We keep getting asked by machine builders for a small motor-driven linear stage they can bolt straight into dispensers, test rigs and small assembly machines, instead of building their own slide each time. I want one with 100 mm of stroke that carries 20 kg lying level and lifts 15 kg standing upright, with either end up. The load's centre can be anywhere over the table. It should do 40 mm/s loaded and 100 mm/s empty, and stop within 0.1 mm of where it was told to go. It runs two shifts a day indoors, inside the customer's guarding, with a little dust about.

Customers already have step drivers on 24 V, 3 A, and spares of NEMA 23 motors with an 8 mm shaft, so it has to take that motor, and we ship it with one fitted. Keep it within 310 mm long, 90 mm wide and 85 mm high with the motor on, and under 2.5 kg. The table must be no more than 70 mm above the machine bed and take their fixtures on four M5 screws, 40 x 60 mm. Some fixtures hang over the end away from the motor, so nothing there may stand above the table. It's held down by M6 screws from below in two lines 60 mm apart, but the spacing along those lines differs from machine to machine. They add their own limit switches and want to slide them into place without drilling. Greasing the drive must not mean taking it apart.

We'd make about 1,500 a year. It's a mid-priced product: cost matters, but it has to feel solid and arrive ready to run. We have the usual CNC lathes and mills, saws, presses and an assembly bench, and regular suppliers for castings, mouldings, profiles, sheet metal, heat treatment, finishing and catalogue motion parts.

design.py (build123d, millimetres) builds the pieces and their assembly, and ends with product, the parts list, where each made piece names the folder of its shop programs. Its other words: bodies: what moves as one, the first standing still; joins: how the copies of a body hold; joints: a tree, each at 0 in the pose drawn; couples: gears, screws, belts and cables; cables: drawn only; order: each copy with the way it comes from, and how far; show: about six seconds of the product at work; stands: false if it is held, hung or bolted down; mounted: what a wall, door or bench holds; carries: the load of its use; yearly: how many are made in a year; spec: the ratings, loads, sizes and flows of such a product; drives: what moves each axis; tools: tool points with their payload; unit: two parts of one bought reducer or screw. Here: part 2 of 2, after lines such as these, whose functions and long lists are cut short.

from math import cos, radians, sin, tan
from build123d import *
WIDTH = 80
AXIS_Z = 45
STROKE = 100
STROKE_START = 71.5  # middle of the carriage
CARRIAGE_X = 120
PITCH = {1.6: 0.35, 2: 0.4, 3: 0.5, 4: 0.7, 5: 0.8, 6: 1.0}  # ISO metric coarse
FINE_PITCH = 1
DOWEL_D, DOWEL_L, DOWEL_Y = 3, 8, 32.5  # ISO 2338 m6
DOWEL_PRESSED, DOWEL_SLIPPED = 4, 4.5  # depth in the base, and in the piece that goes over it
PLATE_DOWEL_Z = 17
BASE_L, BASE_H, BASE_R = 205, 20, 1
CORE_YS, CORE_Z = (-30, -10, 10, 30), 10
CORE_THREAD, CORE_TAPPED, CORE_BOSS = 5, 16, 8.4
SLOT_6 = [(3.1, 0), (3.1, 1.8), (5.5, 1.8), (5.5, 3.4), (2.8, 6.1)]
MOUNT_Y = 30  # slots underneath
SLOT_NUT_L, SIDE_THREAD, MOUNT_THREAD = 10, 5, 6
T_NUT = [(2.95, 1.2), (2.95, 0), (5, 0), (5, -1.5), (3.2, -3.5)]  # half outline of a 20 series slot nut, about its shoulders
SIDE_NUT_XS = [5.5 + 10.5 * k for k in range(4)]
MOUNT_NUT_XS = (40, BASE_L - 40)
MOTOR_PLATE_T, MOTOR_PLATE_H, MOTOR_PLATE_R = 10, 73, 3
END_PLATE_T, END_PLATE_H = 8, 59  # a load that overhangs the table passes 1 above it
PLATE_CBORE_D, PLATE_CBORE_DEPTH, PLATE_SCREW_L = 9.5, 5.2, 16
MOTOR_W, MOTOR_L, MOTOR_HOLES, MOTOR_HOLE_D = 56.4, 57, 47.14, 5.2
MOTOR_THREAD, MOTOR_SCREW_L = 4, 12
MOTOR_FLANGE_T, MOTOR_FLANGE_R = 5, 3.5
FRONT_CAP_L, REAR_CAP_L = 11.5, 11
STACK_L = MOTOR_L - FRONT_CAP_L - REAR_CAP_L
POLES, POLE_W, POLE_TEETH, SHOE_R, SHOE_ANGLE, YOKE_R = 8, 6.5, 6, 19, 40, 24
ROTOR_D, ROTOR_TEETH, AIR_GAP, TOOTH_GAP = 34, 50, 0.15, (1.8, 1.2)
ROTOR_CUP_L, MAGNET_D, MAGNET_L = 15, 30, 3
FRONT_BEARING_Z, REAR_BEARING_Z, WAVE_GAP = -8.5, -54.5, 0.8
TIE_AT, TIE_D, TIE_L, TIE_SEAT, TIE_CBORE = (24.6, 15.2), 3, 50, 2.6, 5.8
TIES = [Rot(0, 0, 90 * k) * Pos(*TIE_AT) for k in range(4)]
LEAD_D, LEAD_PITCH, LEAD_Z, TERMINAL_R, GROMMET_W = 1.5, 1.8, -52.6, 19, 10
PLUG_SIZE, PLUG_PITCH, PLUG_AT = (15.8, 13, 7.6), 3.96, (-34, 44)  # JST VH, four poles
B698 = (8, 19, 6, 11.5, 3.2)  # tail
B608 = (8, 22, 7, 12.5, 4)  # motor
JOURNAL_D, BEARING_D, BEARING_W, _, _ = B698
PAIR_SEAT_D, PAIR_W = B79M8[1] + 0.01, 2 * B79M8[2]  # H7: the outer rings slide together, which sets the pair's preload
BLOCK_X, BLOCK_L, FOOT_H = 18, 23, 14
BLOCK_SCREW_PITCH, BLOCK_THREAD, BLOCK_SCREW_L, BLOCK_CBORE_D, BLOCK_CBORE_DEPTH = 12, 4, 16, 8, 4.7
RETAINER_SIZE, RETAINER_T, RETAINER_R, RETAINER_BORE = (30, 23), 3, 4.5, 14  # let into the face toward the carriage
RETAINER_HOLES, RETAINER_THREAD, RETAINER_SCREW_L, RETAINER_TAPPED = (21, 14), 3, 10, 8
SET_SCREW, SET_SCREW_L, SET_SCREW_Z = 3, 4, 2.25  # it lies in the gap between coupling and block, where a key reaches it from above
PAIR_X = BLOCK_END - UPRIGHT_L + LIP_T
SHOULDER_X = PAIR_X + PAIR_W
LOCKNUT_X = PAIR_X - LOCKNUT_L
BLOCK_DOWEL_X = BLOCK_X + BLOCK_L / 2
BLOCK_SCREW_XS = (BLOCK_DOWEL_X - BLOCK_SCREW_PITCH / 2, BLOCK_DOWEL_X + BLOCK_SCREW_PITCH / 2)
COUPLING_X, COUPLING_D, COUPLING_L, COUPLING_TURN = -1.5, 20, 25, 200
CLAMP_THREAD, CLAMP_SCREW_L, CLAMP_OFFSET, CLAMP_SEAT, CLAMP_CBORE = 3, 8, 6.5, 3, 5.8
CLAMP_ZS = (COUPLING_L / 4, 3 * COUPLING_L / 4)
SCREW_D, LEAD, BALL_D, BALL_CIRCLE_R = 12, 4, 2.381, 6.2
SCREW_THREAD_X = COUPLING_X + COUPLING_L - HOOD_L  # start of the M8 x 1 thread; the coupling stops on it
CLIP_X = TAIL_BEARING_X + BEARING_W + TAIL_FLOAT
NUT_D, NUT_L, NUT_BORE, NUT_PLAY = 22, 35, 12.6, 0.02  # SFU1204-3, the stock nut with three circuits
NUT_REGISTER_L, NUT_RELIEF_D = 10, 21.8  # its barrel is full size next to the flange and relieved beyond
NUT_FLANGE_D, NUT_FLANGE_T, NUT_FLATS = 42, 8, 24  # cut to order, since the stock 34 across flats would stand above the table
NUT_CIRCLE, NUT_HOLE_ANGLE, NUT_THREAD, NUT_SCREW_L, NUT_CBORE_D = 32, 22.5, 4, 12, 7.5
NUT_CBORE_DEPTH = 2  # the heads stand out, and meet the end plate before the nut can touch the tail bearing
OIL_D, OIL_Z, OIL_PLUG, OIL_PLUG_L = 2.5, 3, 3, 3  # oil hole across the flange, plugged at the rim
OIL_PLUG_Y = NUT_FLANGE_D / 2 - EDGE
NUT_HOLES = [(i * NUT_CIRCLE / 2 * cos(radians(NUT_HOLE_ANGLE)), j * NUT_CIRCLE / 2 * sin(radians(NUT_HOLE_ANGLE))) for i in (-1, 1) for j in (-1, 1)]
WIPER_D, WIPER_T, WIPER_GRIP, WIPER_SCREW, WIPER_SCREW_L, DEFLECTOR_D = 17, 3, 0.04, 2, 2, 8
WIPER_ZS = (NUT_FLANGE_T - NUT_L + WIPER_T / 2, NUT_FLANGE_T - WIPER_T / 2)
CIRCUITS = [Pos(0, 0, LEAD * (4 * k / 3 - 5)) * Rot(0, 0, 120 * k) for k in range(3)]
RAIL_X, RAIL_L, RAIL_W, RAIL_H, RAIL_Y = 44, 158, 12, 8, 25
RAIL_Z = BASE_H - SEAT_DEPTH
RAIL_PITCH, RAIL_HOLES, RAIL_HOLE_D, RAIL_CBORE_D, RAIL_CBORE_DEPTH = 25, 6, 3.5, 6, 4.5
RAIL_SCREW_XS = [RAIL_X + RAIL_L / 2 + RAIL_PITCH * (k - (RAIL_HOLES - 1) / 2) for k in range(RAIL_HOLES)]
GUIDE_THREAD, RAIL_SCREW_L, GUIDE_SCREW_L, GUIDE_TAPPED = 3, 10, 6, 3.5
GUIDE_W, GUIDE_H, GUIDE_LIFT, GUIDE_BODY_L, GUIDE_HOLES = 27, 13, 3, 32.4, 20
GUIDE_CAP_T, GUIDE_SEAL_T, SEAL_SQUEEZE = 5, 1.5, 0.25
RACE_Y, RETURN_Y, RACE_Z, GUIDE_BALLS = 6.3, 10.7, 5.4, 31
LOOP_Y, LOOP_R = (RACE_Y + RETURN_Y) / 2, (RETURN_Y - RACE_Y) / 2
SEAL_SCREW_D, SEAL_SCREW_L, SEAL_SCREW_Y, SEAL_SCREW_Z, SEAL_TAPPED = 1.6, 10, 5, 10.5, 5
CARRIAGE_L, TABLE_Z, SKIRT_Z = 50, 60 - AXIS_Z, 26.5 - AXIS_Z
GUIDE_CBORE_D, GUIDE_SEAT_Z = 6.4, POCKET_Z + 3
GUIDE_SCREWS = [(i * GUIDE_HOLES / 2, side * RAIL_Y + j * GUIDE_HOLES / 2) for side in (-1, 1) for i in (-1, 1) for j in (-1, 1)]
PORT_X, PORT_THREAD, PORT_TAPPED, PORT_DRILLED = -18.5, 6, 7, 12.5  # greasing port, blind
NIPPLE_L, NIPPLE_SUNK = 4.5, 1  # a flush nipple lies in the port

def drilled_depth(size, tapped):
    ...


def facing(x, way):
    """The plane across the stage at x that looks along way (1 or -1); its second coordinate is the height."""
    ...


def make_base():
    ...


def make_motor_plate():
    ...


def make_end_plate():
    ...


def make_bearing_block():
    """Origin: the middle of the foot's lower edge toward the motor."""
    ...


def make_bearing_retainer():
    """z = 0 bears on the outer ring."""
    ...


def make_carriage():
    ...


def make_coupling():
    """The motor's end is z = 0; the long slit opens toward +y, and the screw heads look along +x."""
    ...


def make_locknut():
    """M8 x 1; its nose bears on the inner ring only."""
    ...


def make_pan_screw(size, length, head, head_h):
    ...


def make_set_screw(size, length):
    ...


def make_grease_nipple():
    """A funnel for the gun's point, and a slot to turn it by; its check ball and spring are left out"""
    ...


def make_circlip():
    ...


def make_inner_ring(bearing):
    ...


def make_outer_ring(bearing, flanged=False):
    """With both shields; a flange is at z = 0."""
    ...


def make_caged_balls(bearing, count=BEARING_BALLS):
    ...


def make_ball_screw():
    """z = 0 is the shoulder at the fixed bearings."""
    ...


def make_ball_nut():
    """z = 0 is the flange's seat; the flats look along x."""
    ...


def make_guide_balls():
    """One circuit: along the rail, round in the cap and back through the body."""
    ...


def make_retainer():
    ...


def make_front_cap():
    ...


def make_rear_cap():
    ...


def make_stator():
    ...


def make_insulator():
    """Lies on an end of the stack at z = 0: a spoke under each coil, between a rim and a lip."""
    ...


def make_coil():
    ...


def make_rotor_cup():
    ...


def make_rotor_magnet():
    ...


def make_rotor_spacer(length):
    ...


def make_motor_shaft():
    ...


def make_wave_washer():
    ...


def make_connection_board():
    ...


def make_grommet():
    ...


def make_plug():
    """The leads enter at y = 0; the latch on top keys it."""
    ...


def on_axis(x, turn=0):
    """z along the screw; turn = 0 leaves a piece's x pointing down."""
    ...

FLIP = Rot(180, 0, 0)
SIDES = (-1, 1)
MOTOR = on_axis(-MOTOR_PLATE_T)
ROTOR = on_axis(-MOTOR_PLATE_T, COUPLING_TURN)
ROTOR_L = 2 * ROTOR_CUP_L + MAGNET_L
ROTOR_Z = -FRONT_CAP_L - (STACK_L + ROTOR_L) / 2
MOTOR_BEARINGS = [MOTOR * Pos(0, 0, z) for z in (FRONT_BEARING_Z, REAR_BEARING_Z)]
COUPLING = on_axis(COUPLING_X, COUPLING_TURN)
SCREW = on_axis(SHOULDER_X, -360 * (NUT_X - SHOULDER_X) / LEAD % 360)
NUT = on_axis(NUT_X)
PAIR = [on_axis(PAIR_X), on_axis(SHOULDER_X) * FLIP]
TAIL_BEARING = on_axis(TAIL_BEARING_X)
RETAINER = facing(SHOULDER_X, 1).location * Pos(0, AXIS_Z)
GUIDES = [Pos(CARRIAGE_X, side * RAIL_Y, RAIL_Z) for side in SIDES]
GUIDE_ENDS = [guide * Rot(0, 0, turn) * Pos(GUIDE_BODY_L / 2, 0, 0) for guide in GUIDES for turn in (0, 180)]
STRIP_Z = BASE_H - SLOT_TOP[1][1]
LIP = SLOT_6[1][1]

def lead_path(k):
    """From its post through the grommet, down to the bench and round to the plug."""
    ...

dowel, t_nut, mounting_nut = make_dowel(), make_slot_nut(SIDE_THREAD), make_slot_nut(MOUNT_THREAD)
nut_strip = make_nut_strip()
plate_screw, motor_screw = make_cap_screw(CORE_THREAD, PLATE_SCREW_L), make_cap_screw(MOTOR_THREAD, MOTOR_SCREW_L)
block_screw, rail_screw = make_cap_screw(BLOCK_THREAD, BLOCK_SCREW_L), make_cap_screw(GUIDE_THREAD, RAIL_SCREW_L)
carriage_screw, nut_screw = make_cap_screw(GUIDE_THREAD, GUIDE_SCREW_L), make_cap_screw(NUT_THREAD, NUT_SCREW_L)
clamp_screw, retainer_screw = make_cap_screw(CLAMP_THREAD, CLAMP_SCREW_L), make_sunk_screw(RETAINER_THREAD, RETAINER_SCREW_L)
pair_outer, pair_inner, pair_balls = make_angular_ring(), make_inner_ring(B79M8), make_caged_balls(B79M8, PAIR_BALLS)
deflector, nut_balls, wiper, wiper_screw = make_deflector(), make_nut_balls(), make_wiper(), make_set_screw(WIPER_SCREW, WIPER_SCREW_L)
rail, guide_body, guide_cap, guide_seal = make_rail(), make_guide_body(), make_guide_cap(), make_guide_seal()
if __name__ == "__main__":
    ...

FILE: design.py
    guide_balls, retainer, seal_screw = make_guide_balls(), make_retainer(), make_pan_screw(SEAL_SCREW_D, SEAL_SCREW_L, 3.2, 1.1)
    motor_outer, motor_inner, motor_balls = make_outer_ring(B608), make_inner_ring(B608), make_caged_balls(B608)
    insulator, coil, rotor_cup, tie_screw = make_insulator(), make_coil(), make_rotor_cup(), make_pan_screw(TIE_D, TIE_L, 5.6, 2.4)
    front_spacer = make_rotor_spacer(FRONT_BEARING_Z - ROTOR_Z - ROTOR_L)
    rear_spacer = make_rotor_spacer(ROTOR_Z - REAR_BEARING_Z - B608[2])
    plate_seats = [facing(PLATE_CBORE_DEPTH - MOTOR_PLATE_T, -1), facing(BASE_L + END_PLATE_T - PLATE_CBORE_DEPTH, 1)]

    assembly = Compound(children=[
        Pos(0, 0, 0) * make_base(),  # Base-1
        Pos(0, 0, 0) * make_motor_plate(),  # Motor plate-1
        Pos(BASE_L, 0, 0) * make_end_plate(),  # End plate-1
        Pos(BLOCK_X, 0, BASE_H) * make_bearing_block(),  # Bearing block-1
        Pos(CARRIAGE_X, 0, AXIS_Z) * make_carriage(),  # Carriage-1
        COUPLING * make_coupling(),  # Coupling-1
        on_axis(LOCKNUT_X, 90) * make_locknut(),  # Locknut-1
        RETAINER * make_bearing_retainer(),  # Bearing retainer-1
        *[Pos(0, side * RAIL_Y, STRIP_Z) * nut_strip for side in SIDES],  # Nut strip
        *[end.location * Pos(side * DOWEL_Y, PLATE_DOWEL_Z, -DOWEL_PRESSED) * dowel for end in (facing(0, -1), facing(BASE_L, 1)) for side in SIDES],  # Dowel
        *[Pos(BLOCK_DOWEL_X, side * DOWEL_Y, BASE_H - DOWEL_PRESSED) * dowel for side in SIDES],  # Dowel
        *[seat.location * Pos(y, CORE_Z) * plate_screw for seat in plate_seats for y in CORE_YS],  # Plate screw
        *[Pos(x, side * RAIL_Y, BASE_H + FOOT_H - BLOCK_CBORE_DEPTH) * block_screw for x in BLOCK_SCREW_XS for side in SIDES],  # Block screw
        *[Pos(x, side * RAIL_Y, RAIL_Z + RAIL_H - RAIL_CBORE_DEPTH) * rail_screw for x in RAIL_SCREW_XS for side in SIDES],  # Rail screw
        *[Pos(x, LIP - WIDTH / 2, CORE_Z + T_NUT[0][0] - SLOT_6[0][0]) * Rot(90, 0, 0) * t_nut for x in SIDE_NUT_XS],  # Side nut
        *[Pos(x, side * MOUNT_Y, LIP) * FLIP * mounting_nut for x in MOUNT_NUT_XS for side in SIDES],  # Mounting nut
        *[Pos(RAIL_X, side * RAIL_Y, RAIL_Z) * rail for side in SIDES],  # Rail
        *[guide * guide_body for guide in GUIDES],  # Guide body
        *[end * guide_cap for end in GUIDE_ENDS],  # Guide cap
        *[end * Pos(GUIDE_CAP_T, 0, 0) * guide_seal for end in GUIDE_ENDS],  # Guide seal
        *[end * Pos(GUIDE_CAP_T + GUIDE_SEAL_T, side * SEAL_SCREW_Y, SEAL_SCREW_Z) * Rot(0, 90, 0) * seal_screw for end in GUIDE_ENDS for side in SIDES],  # Seal screw
        *[guide * Pos(0, side * LOOP_Y, RACE_Z) * guide_balls for guide in GUIDES for side in SIDES],  # Guide balls
        *[guide * Rot(0, 0, turn) * Pos(0, 0, RACE_Z) * retainer for guide in GUIDES for turn in (0, 180)],  # Ball retainer
        *[Pos(CARRIAGE_X + x, y, AXIS_Z + GUIDE_SEAT_Z) * carriage_screw for x, y in GUIDE_SCREWS],  # Carriage screw
        SCREW * make_ball_screw(),  # Ball screw-1
        NUT * make_ball_nut(),  # Ball nut-1
        *[NUT * circuit * deflector for circuit in CIRCUITS],  # Deflector
        *[NUT * circuit * nut_balls for circuit in CIRCUITS],  # Nut balls
        *[NUT * Pos(0, 0, z - WIPER_T / 2) * wiper for z in WIPER_ZS],  # Wiper
        *[NUT * Plane.YZ.location * Pos(0, z, WIPER_D / 2 + WIPER_SCREW_L) * wiper_screw for z in WIPER_ZS],  # Wiper screw
        *[NUT * Pos(z, y, NUT_FLANGE_T - NUT_CBORE_DEPTH) * nut_screw for y, z in NUT_HOLES],  # Nut screw
        NUT * Plane.ZX.location * Pos(OIL_Z, 0, OIL_PLUG_Y) * make_set_screw(OIL_PLUG, OIL_PLUG_L),  # Oil plug-1
        Pos(CARRIAGE_X + PORT_X, NIPPLE_SUNK - WIDTH / 2, AXIS_Z) * Rot(90, 0, 0) * make_grease_nipple(),  # Grease nipple-1
        *[place * pair_outer for place in PAIR],  # Fixed bearing outer ring
        *[place * pair_inner for place in PAIR],  # Fixed bearing inner ring
        *[place * pair_balls for place in PAIR],  # Fixed bearing balls
        *[RETAINER * Pos(i * RETAINER_HOLES[0] / 2, j * RETAINER_HOLES[1] / 2, RETAINER_T) * retainer_screw for i in SIDES for j in SIDES],  # Retainer screw
        TAIL_BEARING * make_outer_ring(B698, flanged=True),  # Bearing outer ring-1
        TAIL_BEARING * make_inner_ring(B698),  # Bearing inner ring-1
        TAIL_BEARING * make_caged_balls(B698),  # Bearing balls-1
        Pos(LOCKNUT_X + SET_SCREW_Z, 0, AXIS_Z + JOURNAL_D / 2 + SET_SCREW_L) * make_set_screw(SET_SCREW, SET_SCREW_L),  # Set screw-1
        on_axis(CLIP_X, 180) * make_circlip(),  # Circlip-1
        *[COUPLING * Plane.YZ.location * Pos(CLAMP_OFFSET, z, CLAMP_SEAT) * clamp_screw for z in CLAMP_ZS],  # Clamp screw
        MOTOR * make_front_cap(),  # Motor front cap-1
        MOTOR * make_stator(),  # Motor stator-1
        MOTOR * make_rear_cap(),  # Motor rear cap-1
        MOTOR * Pos(0, 0, -FRONT_CAP_L) * insulator,  # Coil insulator-1
        MOTOR * Pos(0, 0, -FRONT_CAP_L - STACK_L) * FLIP * insulator,  # Coil insulator-2
        *[MOTOR * Rot(0, 0, 360 * k / POLES) * Pos(0, 0, -FRONT_CAP_L - STACK_L / 2) * coil for k in range(POLES)],  # Coil
        *[MOTOR * tie * Pos(0, 0, -TIE_SEAT) * tie_screw for tie in TIES],  # Tie screw
        ROTOR * make_motor_shaft(),  # Motor shaft-1
        ROTOR * Pos(0, 0, ROTOR_Z) * rotor_cup,  # Rotor cup-1
        ROTOR * Pos(0, 0, ROTOR_Z + ROTOR_CUP_L + MAGNET_L) * Rot(0, 0, 180 / ROTOR_TEETH) * rotor_cup,  # Rotor cup-2
        ROTOR * Pos(0, 0, ROTOR_Z + ROTOR_CUP_L) * make_rotor_magnet(),  # Rotor magnet-1
        ROTOR * Pos(0, 0, ROTOR_Z + ROTOR_L) * front_spacer,  # Rotor front spacer-1
        ROTOR * Pos(0, 0, REAR_BEARING_Z + B608[2]) * rear_spacer,  # Rotor rear spacer-1
        *[place * motor_outer for place in MOTOR_BEARINGS],  # Motor bearing outer ring
        *[place * motor_inner for place in MOTOR_BEARINGS],  # Motor bearing inner ring
        *[place * motor_balls for place in MOTOR_BEARINGS],  # Motor bearing balls
        MOTOR * Pos(0, 0, REAR_BEARING_Z - WAVE_GAP) * make_wave_washer(),  # Motor wave washer-1
        MOTOR * make_connection_board(),  # Connection board-1
        MOTOR * make_grommet(),  # Grommet-1
        Pos(*PLUG_AT) * make_plug(),  # Motor plug-1
        *[MOTOR * Pos(i * MOTOR_HOLES / 2, j * MOTOR_HOLES / 2, -MOTOR_FLANGE_T) * FLIP * motor_screw for i in SIDES for j in SIDES],  # Motor screw
    ])


# ======== The product

def copies(name, *numbers):
    return [f"{name}-{n}" for n in numbers]


def every(name, count):
    return copies(name, *range(1, count + 1))


def part_of(unit, material, finish, grams, **more):
    return {"bought": unit, "material": material, "finish": finish, "grams": grams, **more}


def cap_screw(size, length):
    return {"bought": f"ISO4762 M{size}x{length}", "finish": "blackened steel"}


def thread(size, start, end, male=False, pitch=None):
    return {"male": male, "d": size, "pitch": pitch or PITCH[size], "from": start, "to": end}


def shank(size, length):
    return [thread(size, [0, 0, 0], [0, 0, -length], male=True)]


def slot_nut(size, grams):
    return part_of(f"sliding T-slot nut, 20 series, M{size}", "mild steel S235", "zinc steel", grams, threads=[thread(size, [0, 0, T_NUT[0][1]], [0, 0, T_NUT[-1][1]])])


def guide_block(n):
    ends, screws = (2 * n - 1, 2 * n), range(4 * n - 3, 4 * n + 1)
    return [f"Guide body-{n}", *(c for name in ("Guide cap", "Guide seal", "Guide balls", "Ball retainer") for c in copies(name, *ends)), *copies("Seal screw", *screws)]


def bearing(name, n):
    return [f"{name} {part}-{n}" for part in ("outer ring", "inner ring", "balls")]


STEPPER = "stepper motor NEMA 23, 57 x 57, two phases, 1.8 deg, 2.8 A, 1.26 N m, for a 24 V driver"
# The four-circuit SFU1204-4 is no substitute: its 24 barrel does not enter the carriage
SCREW_SET = (f"ball screw 1204 C7 with flanged nut SFU1204-3 (stock barrel {NUT_D} mm, length {NUT_L} mm, flange {NUT_FLANGE_D} x {NUT_FLANGE_T}); "
             "screw ends and the flats, holes and oil way of the flange machined to order")
GUIDE_BLOCK = "linear guide block MGN12H"
FLANGED_BEARING = "flanged ball bearing F698ZZ 8 x 19 x 6"
ANGULAR_PAIR = "angular contact ball bearings 79M8 DF, 8 x 19 x 6, 45 deg, shielded, matched and preloaded pair"
BLACK = "#2c2e36 anodised aluminium"
HARD, IRON = "bearing steel 100Cr6", "electrical steel M400-50A"

NUT_PARTS = ["Ball nut-1", *every("Deflector", 3), *every("Nut balls", 3), *every("Wiper", 2), *every("Wiper screw", 2), "Oil plug-1"]
ROTOR_PARTS = ["Motor shaft-1", *every("Rotor cup", 2), "Rotor magnet-1", "Rotor front spacer-1", "Rotor rear spacer-1", *every("Motor bearing inner ring", 2)]
STATOR_PARTS = ["Motor front cap-1", "Motor stator-1", "Motor rear cap-1", *every("Coil insulator", 2), *every("Coil", POLES), *every("Tie screw", 4),
                *every("Motor bearing outer ring", 2), *every("Motor bearing balls", 2), "Motor wave washer-1", "Connection board-1", "Grommet-1"]
TO_MOTOR, TO_TAIL, UP = [-1, 0, 0], [1, 0, 0], [0, 0, 1]
FIRST, LAST = STROKE_START - CARRIAGE_X, STROKE_START + STROKE - CARRIAGE_X

product = {
    "name": "Ball screw linear stage 1204, 100 mm stroke, with NEMA 23 stepper",
    "yearly": 1500,
    "pieces": {
        "Base": {"folder": "base", "material": "aluminium 6063-T6", "finish": "silver anodised aluminium"},
        "Motor plate": {"folder": "motor_plate", "material": "aluminium 6061-T6", "finish": BLACK},
        "End plate": {"folder": "end_plate", "material": "aluminium 6061-T6", "finish": BLACK},
        "Bearing block": {"folder": "bearing_block", "material": "aluminium 6061-T6", "finish": BLACK},
        "Carriage": {"folder": "carriage", "material": "aluminium 6061-T6", "finish": BLACK},
        "Coupling": {"folder": "coupling", "material": "aluminium 6061-T6", "finish": "#1f8a55 anodised aluminium"},
        "Locknut": {"folder": "locknut", "material": "free-cutting steel 11SMnPb30", "finish": "blackened steel"},
        "Bearing retainer": {"folder": "bearing_retainer", "material": "structural steel S355", "finish": "blackened steel"},
        "Nut strip": {"folder": "nut_strip", "material": "mild steel S235", "finish": "blackened steel"},
        "Dowel": {"bought": f"ISO2338 {DOWEL_D}x{DOWEL_L}"},
        "Plate screw": cap_screw(CORE_THREAD, PLATE_SCREW_L),
        "Block screw": cap_screw(BLOCK_THREAD, BLOCK_SCREW_L),
        "Rail screw": cap_screw(GUIDE_THREAD, RAIL_SCREW_L),
        "Carriage screw": cap_screw(GUIDE_THREAD, GUIDE_SCREW_L),
        "Nut screw": cap_screw(NUT_THREAD, NUT_SCREW_L),
        "Clamp screw": cap_screw(CLAMP_THREAD, CLAMP_SCREW_L),
        "Motor screw": cap_screw(MOTOR_THREAD, MOTOR_SCREW_L),
        "Retainer screw": {"bought": f"ISO10642 M{RETAINER_THREAD}x{RETAINER_SCREW_L}", "finish": "blackened steel"},
        "Set screw": part_of(f"socket set screw M{SET_SCREW} x {SET_SCREW_L} with brass tip", "alloy steel 42CrMo4", "blackened steel", 0.2, threads=shank(SET_SCREW, SET_SCREW_L)),
        "Grease nipple": part_of(f"flush grease nipple M{PORT_THREAD}, funnel type, with check ball", "free-cutting steel 11SMnPb30", "blackened steel", 0.7,
                                 threads=shank(PORT_THREAD, NIPPLE_L)),
        "Circlip": part_of("circlip DIN 471 8 x 0.8", "spring steel", "blackened steel", 0.2, flexible=True),
        "Side nut": slot_nut(SIDE_THREAD, 2.3),
        "Mounting nut": slot_nut(MOUNT_THREAD, 2),
        "Rail": part_of(f"linear guide rail MGN12, {RAIL_L} long", HARD, "steel", 103),
        "Guide body": part_of(GUIDE_BLOCK, HARD, "steel", 42, threads=[
            thread(GUIDE_THREAD, [i * GUIDE_HOLES / 2, j * GUIDE_HOLES / 2, GUIDE_H], [i * GUIDE_HOLES / 2, j * GUIDE_HOLES / 2, GUIDE_H - GUIDE_TAPPED]) for i in SIDES for j in SIDES] + [
            thread(SEAL_SCREW_D, [i * GUIDE_BODY_L / 2, j * SEAL_SCREW_Y, SEAL_SCREW_Z], [i * (GUIDE_BODY_L / 2 - SEAL_TAPPED), j * SEAL_SCREW_Y, SEAL_SCREW_Z]) for i in SIDES for j in SIDES]),
        "Guide cap": part_of(GUIDE_BLOCK, "acetal (POM)", "#2fb5a0 plastic", 1.2),
        "Guide seal": part_of(GUIDE_BLOCK, "rubber NBR", "#c0203a rubber", 0.4),
        "Seal screw": part_of(GUIDE_BLOCK, "stainless steel 304", "blackened steel", 0.2, threads=shank(SEAL_SCREW_D, SEAL_SCREW_L)),
        "Guide balls": part_of(GUIDE_BLOCK, HARD, "polished steel", 1.7),
        "Ball retainer": part_of(GUIDE_BLOCK, "stainless spring steel 301", "steel", 0.1),
        "Ball screw": part_of(SCREW_SET, HARD, "polished steel", 135, threads=[
            thread(JOURNAL_D, [0, 0, SCREW_THREAD_X - SHOULDER_X], [0, 0, -PAIR_W], male=True, pitch=FINE_PITCH)]),
        "Ball nut": part_of(SCREW_SET, "case-hardening steel 16MnCr5", "steel", 80, threads=[
            thread(WIPER_SCREW, [NUT_RELIEF_D / 2, 0, z], [WIPER_D / 2, 0, z]) for z in WIPER_ZS] + [
            thread(OIL_PLUG, [0, NUT_FLANGE_D / 2, OIL_Z], [0, NUT_FLANGE_D / 2 - drilled_depth(OIL_PLUG, OIL_PLUG_L), OIL_Z])]),
        "Deflector": part_of(SCREW_SET, "acetal (POM)", "#e8692c plastic", 0.3),
        "Nut balls": part_of(SCREW_SET, HARD, "polished steel", 0.9),
        "Wiper": part_of(SCREW_SET, "acetal (POM)", "white plastic", 0.5),
        "Wiper screw": part_of(SCREW_SET, "alloy steel 42CrMo4", "blackened steel", 0.04, threads=shank(WIPER_SCREW, WIPER_SCREW_L)),
        "Oil plug": part_of(SCREW_SET, "alloy steel 42CrMo4", "blackened steel", 0.1, threads=shank(OIL_PLUG, OIL_PLUG_L)),
        "Fixed bearing outer ring": part_of(ANGULAR_PAIR, HARD, "polished steel", 4),
        "Fixed bearing inner ring": part_of(ANGULAR_PAIR, HARD, "polished steel", 2.7),
        "Fixed bearing balls": part_of(ANGULAR_PAIR, HARD, "polished steel", 1.4),
        "Bearing outer ring": part_of(FLANGED_BEARING, HARD, "polished steel", 5.2),
        "Bearing inner ring": part_of(FLANGED_BEARING, HARD, "polished steel", 2.1),
        "Bearing balls": part_of(FLANGED_BEARING, HARD, "polished steel", 1.1),
        # The motor's 600 g are shared out among its parts by estimate
        "Motor front cap": part_of(STEPPER, "aluminium A380", "#2a2b30 paint", 45),
        "Motor stator": part_of(STEPPER, IRON, "#333334 paint", 255),
        "Motor rear cap": part_of(STEPPER, "aluminium A380", "#2a2b30 paint", 35),
        "Coil insulator": part_of(STEPPER, "PBT-GF30 V0", "white plastic", 2),
        "Coil": part_of(STEPPER, "copper", "copper", 7),
        "Tie screw": part_of(STEPPER, "bolt steel 23MnB4", "zinc steel", 2.5),
        "Motor shaft": part_of(STEPPER, "stainless steel 303", "steel", 29),
        "Rotor cup": part_of(STEPPER, IRON, "#5fb8a8 paint", 62),
        "Rotor magnet": part_of(STEPPER, "neodymium", "nickel steel", 14),
        "Rotor front spacer": part_of(STEPPER, "PA6", "black plastic", 0.3),
        "Rotor rear spacer": part_of(STEPPER, "PA6", "white plastic", 0.2),
        "Motor bearing outer ring": part_of(STEPPER, HARD, "steel", 6.5),
        "Motor bearing inner ring": part_of(STEPPER, HARD, "steel", 3.3),
        "Motor bearing balls": part_of(STEPPER, HARD, "polished steel", 2),
        "Motor wave washer": part_of(STEPPER, "spring steel", "blackened steel", 0.3),
        "Connection board": part_of(STEPPER, "FR4", "green plastic", 0.6),
        "Grommet": part_of(STEPPER, "rubber NBR", "black rubber", 0.6),
        "Motor plug": part_of("plug JST VHR-4N, four poles, 10 A, keyed", "PA6 V0", "white plastic", 2),
    },
    "bodies": {
        "frame": ["Base-1"],
        "carriage": ["Carriage-1", "Grease nipple-1", *every("Carriage screw", 8), *every("Nut screw", 4), *NUT_PARTS, *guide_block(1), *guide_block(2)],
        "spindle": ["Ball screw-1", "Coupling-1", *every("Clamp screw", 2), "Locknut-1", "Set screw-1", "Circlip-1",
                    *every("Fixed bearing inner ring", 2), "Bearing inner ring-1", *ROTOR_PARTS],
    },
    "joins": [
        *[[dowel, "Base-1", "press"] for dowel in every("Dowel", 6)],
        ["Bearing outer ring-1", "End plate-1", "press"],
        *[[wiper, "Ball nut-1", "press"] for wiper in every("Wiper", 2)],
        ["Coupling-1", "Motor shaft-1", "clamp"],
        ["Coupling-1", "Ball screw-1", "clamp"],
        ["Circlip-1", "Ball screw-1", "snap"],
        # These slide in their slots, shut in by the plates, until the user's screws draw them tight
        *[[nut, "Base-1", "rests"] for nut in every("Side nut", 4) + every("Mounting nut", 4)],
    ],
    "joints": [
        # The controller keeps to this range; 4 mm beyond it the carriage meets the retainer, and the nut's screw heads the end plate
        {"name": "travel", "type": "slide", "on": "frame", "moves": "carriage", "at": [CARRIAGE_X, 0, AXIS_Z], "axis": TO_TAIL, "range": [FIRST, LAST]},
        {"name": "screw", "type": "hinge", "on": "frame", "moves": "spindle", "at": [PAIR_X + PAIR_W / 2, 0, AXIS_Z], "axis": TO_TAIL},
    ],
    "couples": [{"follows": "screw", "drive": "travel", "ratio": -360 / LEAD, "between": ["Ball screw-1", "Ball nut-1"], "unit": True}],
    # Through a 4 mm lead at 90 % efficiency: 1 N m when starting, and 0.5 N m up to 40 mm/s. Lifting 15 kg takes 0.18 N m.
    # The fixed pair bears 2.1 kN each way in use and 3.4 kN at rest; a stall at 1.26 N m gives 1.8 kN, and an overrun at full speed about 3 kN.
    # Without power an upright load can run down. The speed is that of the empty stage, where the motor gives about half the rated force
    "drives": [{"joint": "travel", "by": ["Motor stator-1", "Rotor cup-1"], "rated": 700, "peak": 1400, "speed": 100, "brake": False}],

    "tools": [{"on": "Carriage-1", "at": [CARRIAGE_X, 0, AXIS_Z + TABLE_Z], "payload_kg": 20}],
    # Supply: one rail, 24 V 3 A, from the user's cabinet, where its fuse, the current-limiting step driver and the stop button that cuts it are.
    # Motor: 2.8 A a phase from that driver, through the 10 A plug and four 0.5 mm2 leads to the connection board:
    # black A+ and green A- feed coils 1, 3, 5 and 7, red B+ and blue B- coils 2, 4, 6 and 8. There is no brake, encoder, sensor or fan.
    "cables": [{"d": LEAD_D, "finish": f"{colour} plastic", "through": lead_path(k)} for k, colour in enumerate(("black", "green", "red", "blue"))],
    # The locknut, the nipple and the screws of retainer, nut, carriage and coupling go in with threadlocker
    "order": [
        {"put": ["Base-1"]},
        {"put": copies("Dowel", 1, 2), "from": TO_MOTOR, "travel": 10},
        {"put": copies("Dowel", 3, 4), "from": TO_TAIL, "travel": 10},
        {"put": copies("Dowel", 5, 6), "from": UP, "travel": 10},
        *[{"put": copies("Side nut", k), "from": TO_MOTOR, "travel": 50} for k in (4, 3, 2, 1)],
        {"put": copies("Mounting nut", 1, 2), "from": TO_MOTOR, "travel": 50},
        {"put": copies("Mounting nut", 3, 4), "from": TO_TAIL, "travel": 50},
        {"put": ["Motor plate-1"], "from": TO_MOTOR, "travel": 15},
        {"put": copies("Plate screw", 1, 2, 3, 4), "from": TO_MOTOR, "travel": 25},
        {"put": every("Nut strip", 2), "from": TO_TAIL, "travel": BASE_L + 5},  # against the motor plate, which puts every thread under its screw
        {"put": every("Rail", 2), "from": UP, "travel": 20},
        {"put": every("Rail screw", 2 * RAIL_HOLES), "from": UP, "travel": 20},  # one rail against its seat's edge, the other set parallel to it
        *[{"put": guide_block(n), "from": TO_TAIL, "travel": 115} for n in (1, 2)],
        {"group": "fixed support", "steps": [
            {"put": ["Bearing block-1"]},
            *[{"put": bearing("Fixed bearing", n), "from": TO_TAIL, "travel": 20} for n in (1, 2)],  # shields outward
            {"put": ["Bearing retainer-1"], "from": TO_TAIL, "travel": 10},
            {"put": every("Retainer screw", 4), "from": TO_TAIL, "travel": 15},  # crosswise, to 0.5 N m
        ]},
        {"group": "locknut", "steps": [{"put": ["Locknut-1"]}, {"put": ["Set screw-1"], "from": UP, "travel": 10}]},
        {"group": "spindle", "steps": [
            {"put": ["Carriage-1"]},
            {"put": ["Grease nipple-1"], "from": [0, -1, 0], "travel": 10},
            {"put": ["Ball screw-1", *NUT_PARTS], "from": TO_TAIL, "travel": 140},
            {"put": every("Nut screw", 4), "from": TO_TAIL, "travel": 20},  # finger-tight
            {"put": ["@fixed support"], "from": TO_MOTOR, "travel": 40},
            {"put": ["@locknut"], "from": TO_MOTOR, "travel": 25},  # solid on the inner rings, to 4 N m against a key in the tail; then its set screw
        ]},
        {"put": ["@spindle"], "from": UP, "travel": 30},
        {"put": every("Carriage screw", 8), "from": UP, "travel": 35},
        {"put": every("Block screw", 4), "from": UP, "travel": 30},  # then the nut's screws are tightened, with the carriage at the block
        {"group": "tail support", "steps": [{"put": ["End plate-1"]}, {"put": bearing("Bearing", 1), "from": TO_MOTOR, "travel": 15}]},
        {"put": ["@tail support"], "from": TO_TAIL, "travel": 20},
        {"put": copies("Plate screw", 5, 6, 7, 8), "from": TO_TAIL, "travel": 25},
        {"put": ["Circlip-1"], "from": TO_TAIL, "travel": 10},
        {"put": ["Coupling-1"], "from": TO_MOTOR, "travel": 40},
        {"put": [*STATOR_PARTS, *ROTOR_PARTS], "from": TO_MOTOR, "travel": 30},
        {"put": every("Clamp screw", 2), "from": [0, sin(radians(COUPLING_TURN)), -cos(radians(COUPLING_TURN))], "travel": 20},
        {"put": every("Motor screw", 4), "from": TO_MOTOR, "travel": 70},  # once the coupling has centred the motor
        {"put": ["Motor plug-1"], "from": UP, "travel": 20},  # it is crimped to the leads and comes with the motor
    ],
    "show": [
        {"move": {"travel": FIRST}, "seconds": 1},
        *[{"move": {"travel": FIRST + STROKE * k / 4}, "seconds": 0.7} for k in (1, 2, 3, 4)],
        {"move": {"travel": FIRST}, "seconds": 1.6},
        {"move": {"travel": 0}, "seconds": 1},
    ],
    "carries": [{"on": ["Carriage-1"], "newtons": 200}],
    "stands": False,  # it is bolted down by the nuts under the base, in a machine that guards the open screw and the carriage
    "mounted": ["Base-1"],
    "spec": {
        "grams": 2260,
        "size": [MOTOR_L + MOTOR_PLATE_T + BASE_L + END_PLATE_T, None, AXIS_Z + MOTOR_W / 2],
        "volts": 24,
        "mates": [["Motor plate-1", "NEMA 23"]],
        "loads": [{"on": "Carriage-1", "newtons": 150, "way": way, "at": [CARRIAGE_X, 0, AXIS_Z + TABLE_Z]} for way in (TO_MOTOR, TO_TAIL)],  # 15 kg upright, either end up
    },
}
